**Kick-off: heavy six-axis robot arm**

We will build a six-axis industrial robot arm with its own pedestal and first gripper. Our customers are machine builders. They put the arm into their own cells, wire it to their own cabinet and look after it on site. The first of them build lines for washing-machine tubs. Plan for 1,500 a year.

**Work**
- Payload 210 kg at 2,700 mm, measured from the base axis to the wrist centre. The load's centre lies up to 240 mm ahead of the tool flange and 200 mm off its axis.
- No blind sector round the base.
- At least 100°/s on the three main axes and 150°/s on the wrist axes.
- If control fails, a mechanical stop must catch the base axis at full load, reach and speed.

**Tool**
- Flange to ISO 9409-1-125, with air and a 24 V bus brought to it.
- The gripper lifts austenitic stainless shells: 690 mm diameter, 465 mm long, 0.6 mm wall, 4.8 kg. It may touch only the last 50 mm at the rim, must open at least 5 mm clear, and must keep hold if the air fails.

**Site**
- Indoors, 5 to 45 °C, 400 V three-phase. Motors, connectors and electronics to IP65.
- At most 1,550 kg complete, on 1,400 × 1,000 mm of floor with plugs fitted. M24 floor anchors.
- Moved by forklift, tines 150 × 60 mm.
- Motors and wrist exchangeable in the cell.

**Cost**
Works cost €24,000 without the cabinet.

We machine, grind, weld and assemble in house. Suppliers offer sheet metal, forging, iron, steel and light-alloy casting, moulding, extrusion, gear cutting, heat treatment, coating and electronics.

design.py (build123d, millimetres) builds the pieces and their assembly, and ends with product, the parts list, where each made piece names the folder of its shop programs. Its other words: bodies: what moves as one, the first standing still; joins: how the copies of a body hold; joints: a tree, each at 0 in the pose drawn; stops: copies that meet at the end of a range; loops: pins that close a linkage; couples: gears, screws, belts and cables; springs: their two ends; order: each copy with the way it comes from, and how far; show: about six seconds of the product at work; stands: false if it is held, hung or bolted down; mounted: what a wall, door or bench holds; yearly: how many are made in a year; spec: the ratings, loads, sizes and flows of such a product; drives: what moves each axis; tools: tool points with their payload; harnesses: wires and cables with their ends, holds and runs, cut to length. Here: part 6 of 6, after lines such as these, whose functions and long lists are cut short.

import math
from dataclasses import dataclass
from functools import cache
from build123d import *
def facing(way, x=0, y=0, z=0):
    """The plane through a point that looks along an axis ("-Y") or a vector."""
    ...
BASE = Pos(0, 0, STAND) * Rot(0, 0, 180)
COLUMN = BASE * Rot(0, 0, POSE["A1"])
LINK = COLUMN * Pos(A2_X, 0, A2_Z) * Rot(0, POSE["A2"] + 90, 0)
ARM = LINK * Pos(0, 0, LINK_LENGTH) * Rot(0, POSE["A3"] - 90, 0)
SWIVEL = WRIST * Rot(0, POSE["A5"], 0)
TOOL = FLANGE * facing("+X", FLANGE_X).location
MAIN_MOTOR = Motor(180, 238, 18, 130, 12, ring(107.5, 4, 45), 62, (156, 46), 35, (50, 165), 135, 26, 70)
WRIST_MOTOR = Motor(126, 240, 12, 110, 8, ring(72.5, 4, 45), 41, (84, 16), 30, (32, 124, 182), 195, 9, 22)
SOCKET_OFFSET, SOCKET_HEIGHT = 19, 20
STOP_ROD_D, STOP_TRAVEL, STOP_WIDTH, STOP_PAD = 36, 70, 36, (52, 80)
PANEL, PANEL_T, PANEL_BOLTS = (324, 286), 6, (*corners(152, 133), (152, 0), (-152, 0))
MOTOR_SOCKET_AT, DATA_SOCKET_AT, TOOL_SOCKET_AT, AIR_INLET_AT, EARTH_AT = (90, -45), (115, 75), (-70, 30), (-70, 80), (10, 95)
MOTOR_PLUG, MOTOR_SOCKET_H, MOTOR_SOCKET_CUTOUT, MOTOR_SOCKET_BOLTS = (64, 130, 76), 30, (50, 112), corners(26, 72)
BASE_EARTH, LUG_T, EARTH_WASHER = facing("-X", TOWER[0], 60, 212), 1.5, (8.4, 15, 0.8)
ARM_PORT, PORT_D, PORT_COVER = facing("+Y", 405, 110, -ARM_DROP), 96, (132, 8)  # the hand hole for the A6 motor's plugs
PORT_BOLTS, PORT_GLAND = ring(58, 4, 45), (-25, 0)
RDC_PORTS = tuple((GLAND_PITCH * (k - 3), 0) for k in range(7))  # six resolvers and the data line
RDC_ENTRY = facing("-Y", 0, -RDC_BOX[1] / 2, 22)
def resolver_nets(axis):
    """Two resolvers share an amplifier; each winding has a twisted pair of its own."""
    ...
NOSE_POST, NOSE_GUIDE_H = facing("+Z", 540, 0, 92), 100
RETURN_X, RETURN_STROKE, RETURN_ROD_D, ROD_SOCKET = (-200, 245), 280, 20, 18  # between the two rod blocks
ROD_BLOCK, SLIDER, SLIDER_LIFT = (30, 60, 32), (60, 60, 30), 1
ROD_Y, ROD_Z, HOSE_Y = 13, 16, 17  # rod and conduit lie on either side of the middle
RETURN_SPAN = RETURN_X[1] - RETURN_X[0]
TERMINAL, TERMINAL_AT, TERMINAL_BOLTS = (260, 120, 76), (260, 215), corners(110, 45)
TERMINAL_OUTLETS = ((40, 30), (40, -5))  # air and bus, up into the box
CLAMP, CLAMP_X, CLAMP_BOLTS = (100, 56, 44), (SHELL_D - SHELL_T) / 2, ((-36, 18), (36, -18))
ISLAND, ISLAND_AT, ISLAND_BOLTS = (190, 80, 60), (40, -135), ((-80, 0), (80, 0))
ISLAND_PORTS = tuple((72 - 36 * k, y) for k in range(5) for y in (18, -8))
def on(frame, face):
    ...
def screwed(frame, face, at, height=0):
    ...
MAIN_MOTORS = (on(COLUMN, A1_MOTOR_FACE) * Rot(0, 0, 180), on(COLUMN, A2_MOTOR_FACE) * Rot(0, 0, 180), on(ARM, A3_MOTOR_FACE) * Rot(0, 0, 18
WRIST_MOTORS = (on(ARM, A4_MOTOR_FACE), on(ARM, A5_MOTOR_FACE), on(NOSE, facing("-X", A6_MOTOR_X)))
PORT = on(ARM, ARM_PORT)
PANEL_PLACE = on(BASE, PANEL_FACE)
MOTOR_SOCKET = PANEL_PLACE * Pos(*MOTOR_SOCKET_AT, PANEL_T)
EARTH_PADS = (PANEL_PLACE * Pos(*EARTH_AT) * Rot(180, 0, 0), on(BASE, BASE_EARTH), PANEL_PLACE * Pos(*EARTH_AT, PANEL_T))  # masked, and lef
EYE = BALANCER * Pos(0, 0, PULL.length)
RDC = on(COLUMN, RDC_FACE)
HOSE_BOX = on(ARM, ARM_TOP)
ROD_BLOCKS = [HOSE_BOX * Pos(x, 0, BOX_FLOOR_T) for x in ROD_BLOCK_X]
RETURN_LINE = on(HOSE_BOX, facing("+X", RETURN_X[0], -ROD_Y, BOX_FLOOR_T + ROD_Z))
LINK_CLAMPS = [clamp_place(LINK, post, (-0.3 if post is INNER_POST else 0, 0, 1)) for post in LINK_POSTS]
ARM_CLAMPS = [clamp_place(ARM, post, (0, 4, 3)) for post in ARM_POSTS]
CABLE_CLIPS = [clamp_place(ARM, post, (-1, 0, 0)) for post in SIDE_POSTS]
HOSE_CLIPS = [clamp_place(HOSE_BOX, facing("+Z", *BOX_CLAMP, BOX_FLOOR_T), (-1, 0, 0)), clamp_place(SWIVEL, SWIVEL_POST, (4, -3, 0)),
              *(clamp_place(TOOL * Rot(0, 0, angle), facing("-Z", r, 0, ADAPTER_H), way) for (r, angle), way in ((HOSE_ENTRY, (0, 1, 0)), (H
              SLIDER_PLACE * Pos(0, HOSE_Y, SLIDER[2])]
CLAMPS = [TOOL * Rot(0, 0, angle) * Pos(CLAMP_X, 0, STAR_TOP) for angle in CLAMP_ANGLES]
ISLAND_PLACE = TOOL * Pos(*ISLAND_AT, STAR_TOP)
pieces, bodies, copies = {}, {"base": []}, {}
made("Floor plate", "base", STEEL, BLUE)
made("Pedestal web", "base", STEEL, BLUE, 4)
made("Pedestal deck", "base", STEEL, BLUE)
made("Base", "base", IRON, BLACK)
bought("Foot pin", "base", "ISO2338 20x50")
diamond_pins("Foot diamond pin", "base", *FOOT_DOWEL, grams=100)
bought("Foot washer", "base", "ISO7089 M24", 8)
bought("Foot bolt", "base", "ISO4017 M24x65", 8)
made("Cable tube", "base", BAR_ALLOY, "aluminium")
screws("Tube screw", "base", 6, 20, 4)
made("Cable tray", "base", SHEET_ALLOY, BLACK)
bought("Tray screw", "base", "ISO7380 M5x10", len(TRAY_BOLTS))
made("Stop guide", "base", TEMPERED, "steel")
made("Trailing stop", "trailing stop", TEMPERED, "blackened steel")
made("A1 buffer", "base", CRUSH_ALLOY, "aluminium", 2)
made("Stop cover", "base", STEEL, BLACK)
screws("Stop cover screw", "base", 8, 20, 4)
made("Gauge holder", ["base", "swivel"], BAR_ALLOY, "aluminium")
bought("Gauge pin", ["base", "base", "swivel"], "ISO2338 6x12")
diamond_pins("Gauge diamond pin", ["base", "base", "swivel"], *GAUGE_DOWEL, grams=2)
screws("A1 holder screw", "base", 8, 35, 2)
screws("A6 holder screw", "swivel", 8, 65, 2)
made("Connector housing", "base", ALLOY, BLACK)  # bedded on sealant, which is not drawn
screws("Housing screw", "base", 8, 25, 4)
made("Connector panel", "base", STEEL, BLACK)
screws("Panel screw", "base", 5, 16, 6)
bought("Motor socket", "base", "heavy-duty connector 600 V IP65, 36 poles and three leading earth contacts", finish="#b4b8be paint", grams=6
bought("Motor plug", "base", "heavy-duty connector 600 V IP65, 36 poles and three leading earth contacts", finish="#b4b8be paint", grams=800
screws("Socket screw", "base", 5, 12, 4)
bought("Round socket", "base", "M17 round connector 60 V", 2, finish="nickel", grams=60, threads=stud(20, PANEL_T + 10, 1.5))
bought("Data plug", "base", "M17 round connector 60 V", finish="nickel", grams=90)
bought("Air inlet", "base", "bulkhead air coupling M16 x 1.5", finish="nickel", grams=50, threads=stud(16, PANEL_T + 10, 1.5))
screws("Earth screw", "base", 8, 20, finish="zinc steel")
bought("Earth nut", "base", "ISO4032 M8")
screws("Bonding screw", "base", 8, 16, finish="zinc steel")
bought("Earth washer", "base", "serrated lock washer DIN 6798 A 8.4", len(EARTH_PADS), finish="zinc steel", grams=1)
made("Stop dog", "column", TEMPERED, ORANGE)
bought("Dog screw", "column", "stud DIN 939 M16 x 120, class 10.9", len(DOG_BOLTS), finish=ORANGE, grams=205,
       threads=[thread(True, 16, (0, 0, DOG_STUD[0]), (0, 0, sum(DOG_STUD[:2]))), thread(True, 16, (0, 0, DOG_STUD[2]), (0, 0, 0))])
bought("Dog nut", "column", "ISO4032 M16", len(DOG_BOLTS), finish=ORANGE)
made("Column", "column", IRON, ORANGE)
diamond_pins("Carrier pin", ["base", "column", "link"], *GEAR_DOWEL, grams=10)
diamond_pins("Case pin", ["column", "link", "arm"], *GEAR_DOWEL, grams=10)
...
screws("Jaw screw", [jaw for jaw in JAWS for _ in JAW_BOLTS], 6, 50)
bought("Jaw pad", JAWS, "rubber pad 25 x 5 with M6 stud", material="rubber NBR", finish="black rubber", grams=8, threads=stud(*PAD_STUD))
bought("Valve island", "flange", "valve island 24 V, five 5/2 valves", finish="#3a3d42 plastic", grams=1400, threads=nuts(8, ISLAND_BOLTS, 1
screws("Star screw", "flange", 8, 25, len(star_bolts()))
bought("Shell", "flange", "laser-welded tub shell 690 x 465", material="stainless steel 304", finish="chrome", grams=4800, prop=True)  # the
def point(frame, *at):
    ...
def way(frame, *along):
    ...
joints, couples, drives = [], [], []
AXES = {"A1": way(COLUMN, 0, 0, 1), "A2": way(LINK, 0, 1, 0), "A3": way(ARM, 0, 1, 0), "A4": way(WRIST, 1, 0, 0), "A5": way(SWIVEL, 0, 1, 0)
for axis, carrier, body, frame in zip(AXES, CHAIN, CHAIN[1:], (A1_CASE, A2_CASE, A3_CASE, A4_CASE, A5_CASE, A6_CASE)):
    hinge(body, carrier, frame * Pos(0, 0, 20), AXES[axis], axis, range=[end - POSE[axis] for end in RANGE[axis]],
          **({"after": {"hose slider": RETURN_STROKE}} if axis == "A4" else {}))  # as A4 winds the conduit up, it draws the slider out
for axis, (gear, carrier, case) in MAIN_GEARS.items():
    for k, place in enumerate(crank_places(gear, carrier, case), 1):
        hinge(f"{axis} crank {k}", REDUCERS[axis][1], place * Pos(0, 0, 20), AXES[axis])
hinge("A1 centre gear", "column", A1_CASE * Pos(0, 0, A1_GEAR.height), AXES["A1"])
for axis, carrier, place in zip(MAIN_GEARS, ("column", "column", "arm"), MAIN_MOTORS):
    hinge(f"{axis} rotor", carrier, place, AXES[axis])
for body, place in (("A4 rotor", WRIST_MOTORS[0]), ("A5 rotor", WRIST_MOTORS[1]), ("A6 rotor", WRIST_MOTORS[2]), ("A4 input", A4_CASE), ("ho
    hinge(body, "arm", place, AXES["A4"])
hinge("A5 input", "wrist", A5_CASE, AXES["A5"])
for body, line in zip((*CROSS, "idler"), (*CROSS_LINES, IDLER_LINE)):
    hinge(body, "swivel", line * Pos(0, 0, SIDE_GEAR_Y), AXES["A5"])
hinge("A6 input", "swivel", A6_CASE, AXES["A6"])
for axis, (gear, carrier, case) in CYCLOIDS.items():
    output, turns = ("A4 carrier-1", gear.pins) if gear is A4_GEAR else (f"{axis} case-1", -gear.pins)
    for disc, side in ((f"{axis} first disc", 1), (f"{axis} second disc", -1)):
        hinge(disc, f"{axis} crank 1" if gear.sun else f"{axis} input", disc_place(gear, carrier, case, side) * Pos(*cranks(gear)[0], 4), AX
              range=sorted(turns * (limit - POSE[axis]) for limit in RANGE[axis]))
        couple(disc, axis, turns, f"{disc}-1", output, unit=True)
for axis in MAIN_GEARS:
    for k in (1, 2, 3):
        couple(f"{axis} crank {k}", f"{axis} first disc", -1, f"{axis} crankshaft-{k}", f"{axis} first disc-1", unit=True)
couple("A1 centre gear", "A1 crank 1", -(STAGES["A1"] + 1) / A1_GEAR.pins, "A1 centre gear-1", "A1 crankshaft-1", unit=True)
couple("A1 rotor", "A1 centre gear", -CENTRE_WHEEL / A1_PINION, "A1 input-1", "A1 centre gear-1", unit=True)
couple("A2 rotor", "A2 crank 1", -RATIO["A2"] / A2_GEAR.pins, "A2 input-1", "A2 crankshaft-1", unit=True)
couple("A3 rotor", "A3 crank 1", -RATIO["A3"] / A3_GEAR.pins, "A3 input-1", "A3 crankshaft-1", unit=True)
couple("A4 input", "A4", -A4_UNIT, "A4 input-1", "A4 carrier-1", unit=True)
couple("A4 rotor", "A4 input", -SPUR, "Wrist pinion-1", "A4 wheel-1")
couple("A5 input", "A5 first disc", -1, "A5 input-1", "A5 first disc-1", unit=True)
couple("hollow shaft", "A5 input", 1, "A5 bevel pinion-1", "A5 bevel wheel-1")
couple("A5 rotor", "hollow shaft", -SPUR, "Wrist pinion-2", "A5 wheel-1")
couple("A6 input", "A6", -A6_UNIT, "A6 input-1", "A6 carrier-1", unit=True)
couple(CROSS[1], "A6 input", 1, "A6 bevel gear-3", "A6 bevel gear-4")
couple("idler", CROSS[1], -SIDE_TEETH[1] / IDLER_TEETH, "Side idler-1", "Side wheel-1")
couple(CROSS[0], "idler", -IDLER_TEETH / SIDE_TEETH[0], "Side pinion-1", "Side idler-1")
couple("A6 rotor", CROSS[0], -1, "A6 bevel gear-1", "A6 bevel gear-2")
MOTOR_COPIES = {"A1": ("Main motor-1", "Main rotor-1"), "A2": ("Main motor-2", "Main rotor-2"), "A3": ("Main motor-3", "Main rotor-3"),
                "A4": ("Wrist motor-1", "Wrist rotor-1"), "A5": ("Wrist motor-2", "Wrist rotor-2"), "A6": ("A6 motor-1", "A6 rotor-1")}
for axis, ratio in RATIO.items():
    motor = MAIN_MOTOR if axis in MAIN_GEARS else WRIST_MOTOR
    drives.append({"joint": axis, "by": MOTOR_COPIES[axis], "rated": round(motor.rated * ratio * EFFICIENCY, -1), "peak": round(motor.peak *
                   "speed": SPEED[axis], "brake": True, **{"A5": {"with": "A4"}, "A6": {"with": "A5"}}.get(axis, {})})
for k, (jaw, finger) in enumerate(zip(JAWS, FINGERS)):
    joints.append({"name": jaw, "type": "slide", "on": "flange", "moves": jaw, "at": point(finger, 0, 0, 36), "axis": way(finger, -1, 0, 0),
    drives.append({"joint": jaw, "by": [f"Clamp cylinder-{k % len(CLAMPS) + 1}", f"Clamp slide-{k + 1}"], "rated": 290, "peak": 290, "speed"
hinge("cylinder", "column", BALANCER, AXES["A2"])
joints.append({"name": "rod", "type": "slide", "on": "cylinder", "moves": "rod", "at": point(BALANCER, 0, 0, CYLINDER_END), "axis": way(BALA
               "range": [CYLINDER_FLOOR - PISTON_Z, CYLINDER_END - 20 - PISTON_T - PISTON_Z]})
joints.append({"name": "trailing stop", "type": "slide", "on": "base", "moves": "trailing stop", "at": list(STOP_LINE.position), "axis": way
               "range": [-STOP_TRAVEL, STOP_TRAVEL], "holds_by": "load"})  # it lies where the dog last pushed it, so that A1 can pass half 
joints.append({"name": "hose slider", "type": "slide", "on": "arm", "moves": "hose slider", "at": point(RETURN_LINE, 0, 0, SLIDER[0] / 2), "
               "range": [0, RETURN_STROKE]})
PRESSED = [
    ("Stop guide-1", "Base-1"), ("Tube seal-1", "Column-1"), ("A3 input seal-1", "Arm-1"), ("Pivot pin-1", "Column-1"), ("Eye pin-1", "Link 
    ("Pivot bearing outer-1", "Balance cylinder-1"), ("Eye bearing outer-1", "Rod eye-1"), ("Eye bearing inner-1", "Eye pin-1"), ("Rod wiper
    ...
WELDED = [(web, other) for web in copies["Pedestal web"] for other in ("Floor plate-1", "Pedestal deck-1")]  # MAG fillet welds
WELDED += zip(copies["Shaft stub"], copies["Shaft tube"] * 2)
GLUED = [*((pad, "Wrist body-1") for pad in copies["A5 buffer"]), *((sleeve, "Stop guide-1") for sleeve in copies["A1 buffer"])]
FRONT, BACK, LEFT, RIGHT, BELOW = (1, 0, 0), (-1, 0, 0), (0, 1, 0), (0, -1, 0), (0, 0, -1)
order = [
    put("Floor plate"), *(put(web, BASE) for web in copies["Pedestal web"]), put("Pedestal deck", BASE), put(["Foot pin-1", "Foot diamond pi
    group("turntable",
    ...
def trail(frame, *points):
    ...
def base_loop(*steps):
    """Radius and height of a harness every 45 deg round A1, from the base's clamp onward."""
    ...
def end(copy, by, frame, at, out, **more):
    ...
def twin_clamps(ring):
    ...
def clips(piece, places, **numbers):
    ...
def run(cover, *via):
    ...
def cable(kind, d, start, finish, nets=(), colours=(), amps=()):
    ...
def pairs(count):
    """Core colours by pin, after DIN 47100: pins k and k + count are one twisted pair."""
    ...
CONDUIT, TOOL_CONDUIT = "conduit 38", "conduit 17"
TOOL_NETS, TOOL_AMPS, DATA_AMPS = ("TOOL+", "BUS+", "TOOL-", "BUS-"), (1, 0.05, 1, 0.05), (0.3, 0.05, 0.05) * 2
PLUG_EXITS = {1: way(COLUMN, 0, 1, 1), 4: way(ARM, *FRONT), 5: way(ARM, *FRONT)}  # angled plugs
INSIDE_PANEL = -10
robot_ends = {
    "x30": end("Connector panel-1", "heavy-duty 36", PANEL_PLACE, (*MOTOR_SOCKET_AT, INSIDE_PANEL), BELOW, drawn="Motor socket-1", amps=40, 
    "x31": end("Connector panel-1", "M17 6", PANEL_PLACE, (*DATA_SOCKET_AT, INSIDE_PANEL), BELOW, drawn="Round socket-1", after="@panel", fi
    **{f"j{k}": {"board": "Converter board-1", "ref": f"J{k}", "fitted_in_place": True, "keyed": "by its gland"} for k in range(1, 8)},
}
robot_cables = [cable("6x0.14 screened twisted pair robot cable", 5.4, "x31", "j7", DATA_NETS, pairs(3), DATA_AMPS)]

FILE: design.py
for k, place in enumerate(MAIN_MOTORS + WRIST_MOTORS, 1):
    motor, size, d, amps = (MAIN_MOTOR, 4, 14, 14) if k < 4 else (WRIST_MOTOR, 1.5, 10, 7)
    sockets = on(place, facing("+Z", z=motor.length) if k == 6 else facing("+X", motor.side / 2, 0, motor.sockets))
    for name, plug, x in ((f"m{k}", "M23 6", -SOCKET_OFFSET), (f"r{k}", "M17 8", SOCKET_OFFSET)):
        robot_ends[name] = end(MOTOR_COPIES[f"A{k}"][0], plug, sockets, (x, 0, SOCKET_HEIGHT), (0, 0, 1), keyed="by length and label",
                               **({"exit": PLUG_EXITS[k]} if k in PLUG_EXITS else {}))
    power = zip((f"U{k}", f"V{k}", "PE", f"BRAKE{k}+", f"BRAKE{k}-", f"W{k}"), ("black", "grey", "green-yellow", "red", "blue", "brown"), (amps, amps, 0, 1, 1, amps))
    robot_cables += [{**cable(f"6x{size} screened robot cable 600 V", d, "x30", f"m{k}"),
                      "cores": [[net, f"PE{(k + 1) // 2}" if net == "PE" else str(6 * k - 6 + pin), str(pin), colour, load] for pin, (net, colour, load) in enumerate(power, 1)]},
                     cable("8x0.14 screened twisted pair robot cable", 5.4, f"j{k}", f"r{k}", resolver_nets(k), pairs(4), [0.023, 0.001, 0.001, 0.001] * 2)]

harnesses = [
    {"name": "Robot", "after": "Board screw-1", "ends": robot_ends, "cables": robot_cables,
     "holds": {**twin_clamps(0), **clips("Conduit clamp", LINK_CLAMPS + ARM_CLAMPS, mouth=1, head=2, elbow=5), **clips("Cable clip", CABLE_CLIPS, front=1, rear=2),
               "fan": {"at": point(RDC, 0, -210, 22), "along": way(RDC, *LEFT)},
               "port": {"by": "Port gland-1", "at": point(PORT, *PORT_GLAND, PORT_COVER[1] + 6), "along": way(PORT, *BELOW), "after": "Port gland-1"},
               **{f"g{k}": {"by": f"Cable gland-{k}", "at": point(at, 0, 0, 12), "along": way(RDC, *LEFT)} for k, at in enumerate(screwed(RDC, RDC_ENTRY, RDC_PORTS), 1)}},
     "runs": [
         run("ties", "x30", 295, *trail(BASE, (-415, 80, 165), (-350, 40, 125)), "foot"),
         ["x31", 305, *trail(BASE, (-400, 80, 95)), "foot"],
         # A free loop round A1 rolls and winds on the tray, and shares the turn with the rising stretch: under 100 deg a metre. Its clamps are closed at mid-range.
         run("braid", "foot", 2000, *base_loop((165, 112), (195, 80), (245, 55), (260, 45), (260, 40), (245, 40), (205, 40), (135, 55)),
             *trail(BASE, (-50, 10, 125), (-12, -18, 230), (12, -20, 420)), "hub"),
         ["hub", 490, *trail(COLUMN, (-25, 20, 690), (-140, 90, 725), (-260, 95, 705)), "m1"],
         ["hub", 540, *trail(COLUMN, (-25, 20, 685), (-140, 75, 710), (-260, 60, 690)), "r1"],
         ["hub", 325, *trail(COLUMN, (20, 20, 670), (90, 110, 685)), "m2"],
         ["hub", 355, *trail(COLUMN, (20, 20, 660), (100, 110, 665)), "r2"],
         run(CONDUIT, "hub", 650, *trail(COLUMN, (-50, -25, 720), (-190, 0, 765), (-300, 110, 730)), "left"),
         run("braid", "left", 330, *trail(COLUMN, (-470, 215, 555), (-440, 275, 480)), "fan"),
         *(["fan", 140 + 3 * (k - 4) ** 2, f"g{k}", 48, f"j{k}"] for k in range(1, 8)),
         run(CONDUIT, "left", 295, *trail(COLUMN, (-515, 130, 535)), "tail", 555, *trail(COLUMN, (-470, -150, 470), (-280, -215, 400)), "right",
             1030, *trail(COLUMN, (130, -305, 410), (320, -265, 500), (390, -225, 640)), "mouth",
             838, *trail(LINK, (0, -230, 700), (0, -219, 1000)), "head",
             1100, *trail(LINK, (20, -260, 1250), (140, -290, 1370), (290, -230, 1290)), "elbow"),
         run("braid", "elbow", 345, *trail(ARM, (310, 10, 150), (250, 100, 125)), "front", 283, "rear"),
         run("braid", "elbow", 485, *trail(ARM, (315, 20, 145), (330, 120, 80), (360, 190, 30), (377, 180, -35)), "port"),
         *(["port", length, plug] for plug, length in (("m6", 179), ("r6", 149))),
         *(["rear", 300, *trail(ARM, (-250, 168, 60)), plug] for plug in ("m3", "r3")),
         *(["rear", length, plug] for plug, length in (("m4", 355), ("r4", 390), ("m5", 260), ("r5", 280)))]},
    {"name": "Dress conduit", "after": "Box screw-1",
     "ends": {"bus in": end("Connector panel-1", "M17 4", PANEL_PLACE, (*TOOL_SOCKET_AT, INSIDE_PANEL), BELOW, drawn="Round socket-2", after="@panel", fitted_in_place=True),
              "air in": end("Air inlet-1", "fitting", PANEL_PLACE, (*AIR_INLET_AT, INSIDE_PANEL), BELOW, after="@panel"),
              "bus": end("Valve terminal-1", "M12 4", HOSE_BOX * Pos(*TERMINAL_AT), (110, -TERMINAL[1] / 2, -30), RIGHT),
              "air": end("Valve terminal-1", "fitting", HOSE_BOX * Pos(*TERMINAL_AT), (80, -TERMINAL[1] / 2, -30), RIGHT)},
     "holds": {**twin_clamps(1), **clips("Conduit clamp", LINK_CLAMPS + ARM_CLAMPS, low=3, high=4, elbow=6)},
     "runs": [
         *([start, 285, *trail(BASE, (-380, -40, 90)), "foot"] for start in ("bus in", "air in")),
         run("braid", "foot", 1300, *base_loop((110, 45), (90, 30), (105, 25), (135, 25), (140, 30), (120, 50), (80, 100)), *trail(BASE, (10, 28, 230), (-10, 24, 420)), "hub"),
         run(CONDUIT, "hub", 620, *trail(COLUMN, (-50, 40, 715), (-170, 100, 755), (-300, 210, 705)), "left", 400, *trail(COLUMN, (-560, 170, 515)), "tail",
             590, *trail(COLUMN, (-510, -170, 435), (-310, -260, 388)), "right",
             950, *trail(COLUMN, (170, -415, 395), (385, -400, 505), (440, -368, 630), (415, -368, 745)), "low", 716, "high",
             1280, *trail(LINK, (130, -385, 1000), (250, -400, 1220), (420, -400, 1330), (500, -280, 1230)), "elbow"),
         *(["elbow", length, finish] for finish, length in (("bus", 245), ("air", 295)))],
     "cables": [cable("4x0.5 screened twisted pair robot cable", 7, "bus in", "bus", TOOL_NETS, pairs(2), TOOL_AMPS), cable("blue PU hose", 12, "air in", "air")]},
    {"name": "Tool hose", "after": "Tool screw-1",
     "ends": {"air in": end("Valve terminal-1", "fitting", HOSE_BOX * Pos(*TERMINAL_AT), (*TERMINAL_OUTLETS[0], 16), (0, 0, 1)),
              "bus in": end("Valve terminal-1", "M12 4", HOSE_BOX * Pos(*TERMINAL_AT), (*TERMINAL_OUTLETS[1], 16), (0, 0, 1)),
              "air": end("Valve island-1", "fitting", ISLAND_PLACE, (-ISLAND[0] / 2, 20, 14), BACK),
              "bus": end("Valve island-1", "M12 4", ISLAND_PLACE, (-ISLAND[0] / 2, -15, 14), BACK)},
     "holds": clips("Hose clip", HOSE_CLIPS, box=1, swivel=2, flange=3, lug=4, slider=5),
     "runs": [
         *([start, length, *trail(HOSE_BOX, (240, 228, 90)), "box"] for start, length in (("air in", 225), ("bus in", 215))),
         run(TOOL_CONDUIT, "box", 660, *trail(HOSE_BOX, (-180, 235, 60), (-300, 125, 75)), "slider",
             1854, *trail(ROD_BLOCKS[1], (-60, HOSE_Y, 77), (30, HOSE_Y, 77)), *trail(on(ARM, NOSE_POST), (-40, 0, NOSE_GUIDE_H), (40, 0, NOSE_GUIDE_H)),
             *trail(ARM, (1104, 200, 120), (1334, 190, 120)), "swivel",
             1420, *trail(SWIVEL, (90, -90, 200), (70, -230, 60), (130, -150, -110), (190, 60, -130), (215, 130, -20)), "flange", 325, "lug"),
         *(["lug", length, *trail(TOOL, (-250, 240, 10), (-240, 20, 30), (-170, -90, 125)), finish] for finish, length in (("air", 660), ("bus", 640)))],
     "cables": [cable("4x0.34 screened twisted pair robot cable", 6, "bus in", "bus", TOOL_NETS, pairs(2), TOOL_AMPS), cable("blue PU hose", 8, "air in", "air")]},
]
for k, (port, length) in enumerate(zip(ISLAND_PORTS, (180, 165, 385, 400, 485, 510, 430, 460, 245, 250))):
    ends = {"valve": end("Valve island-1", "fitting", ISLAND_PLACE, (*port, ISLAND[2]), (0, 0, 1)),
            "cylinder": end(f"Clamp cylinder-{k // 2 + 1}", "fitting", CLAMPS[k // 2], (-CLAMP[0] / 2, 12 - 24 * (k % 2), 18), BACK)}
    harnesses.append({"name": f"Clamp hose {k + 1}", "after": "Tool screw-1", "ends": ends, "runs": [["valve", length, "cylinder"]],
                      "cables": [cable("blue PU hose", 6, "valve", "cylinder")]})

harnesses.append({"name": "Earth strap", "after": "Bonding screw-1", "runs": [["base", 230, "panel"]], "wires": [["PE", "base.1", "panel.1", "10 mm2 green-yellow flex", 0]],
                  "ends": {"base": end("Bonding screw-1", "ring M8", EARTH_PADS[1], (0, 0, EARTH_WASHER[2]), BACK, row=way(EARTH_PADS[1], 0, 0, 1)),
                           "panel": end("Earth screw-1", "ring M8", EARTH_PADS[0], (0, 0, EARTH_WASHER[2]), LEFT, row=way(EARTH_PADS[0], 0, 0, 1), after="@panel")}})

# The cables on the floor go on to the cabinet: name, its end at the panel, y on the floor, length, kind, diameter.
for name, start, y, length, kind, d in (
        ("Motor cable", end("Motor socket-1", "heavy-duty 36", MOTOR_SOCKET, (0, MOTOR_PLUG[1] / 2 + 24, MOTOR_SOCKET_H + MOTOR_PLUG[2] / 2), LEFT, drawn="Motor plug-1", amps=40),
         -90, 565, "motor cable 600 V", 26),
        ("Data cable", end("Round socket-1", "M17 6", PANEL_PLACE * Pos(*DATA_SOCKET_AT), (0, 36, PANEL_T + 52), LEFT, drawn="Data plug-1"), -140, 520, "screened data cable", 10),
        ("Air supply", end("Air inlet-1", "fitting", PANEL_PLACE, (*AIR_INLET_AT, PANEL_T + 10), (0, 0, 1)), 0, 570, "black PU hose", 12),
        ("Earth lead", end("Earth screw-1", "ring M8", PANEL_PLACE, (*EARTH_AT, PANEL_T + EARTH_WASHER[2]), (0, 2, 1), row=way(PANEL_PLACE, 0, 0, 1)), -50, 560, "green-yellow earth cable", 8)):
    harnesses.append({"name": name, "ends": {"robot": start, "floor": {"by": "open", "at": [950, y, d / 2 + 1], "out": BACK}},
                      "runs": [["robot", length, "floor"]], "cables": [cable(kind, d, "robot", "floor")]})

product = {
    "name": "Six-axis industrial robot arm",
    "yearly": 1500,
    "pieces": pieces,
    "bodies": bodies,
    "joins": [[*pair, "press"] for pair in PRESSED] + [[*pair, "weld"] for pair in WELDED] + [[*pair, "glue"] for pair in GLUED],
    "joints": joints,
    "couples": couples,
    "drives": drives,
    "loops": [{"between": ["rod", "link"], "at": list(EYE.position), "axis": AXES["A2"]}],
    "stops": [{"joint": "trailing stop", "at": at, "between": ["Trailing stop-1", buffer]} for at, buffer in zip((-STOP_TRAVEL, STOP_TRAVEL), copies["A1 buffer"])]
    + [{"joint": "hose slider", "at": at, "between": ["Hose slider-1", stop]} for at, stop in ((0, "Rod block-1"), (RETURN_STROKE, "Return buffer-1"))],
    "springs": [{"copy": "Return spring-1", "from": ["arm", point(RETURN_LINE, 0, 0, RETURN_SPAN)], "to": ["hose slider", point(RETURN_LINE, 0, 0, SLIDER[0])]}],
    "tools": [{"on": "Tool flange-1", "at": list(TOOL.position), "payload_kg": 210}],
    "harnesses": harnesses,
    "order": order,
    "show": [{"move": {"A1": -70, "A2": 45, "A3": 10, "A4": -8, "A5": -50}, "seconds": 1.5},
             {"move": {"A1": -120, "A2": 72, "A3": 20, "A4": -8, "A5": -136, "A6": 90}, "seconds": 1.5},
             {"move": {"A1": -100, "A2": 55, "A3": 0, "A4": 80, "A5": -50, "A6": -90}, "seconds": 1.5},
             {"move": {axis: 0 for axis in AXES}, "seconds": 2}],
    "stands": False,
    "mounted": ["Floor plate-1"],  # by eight floor anchors, which belong to the site
    "spec": {"grams": 1_380_000, "volts": 400, "ip": 65},  # 1,060 kg of robot, and an estimated 320 kg of pedestal, hose box, gripper and shell
}
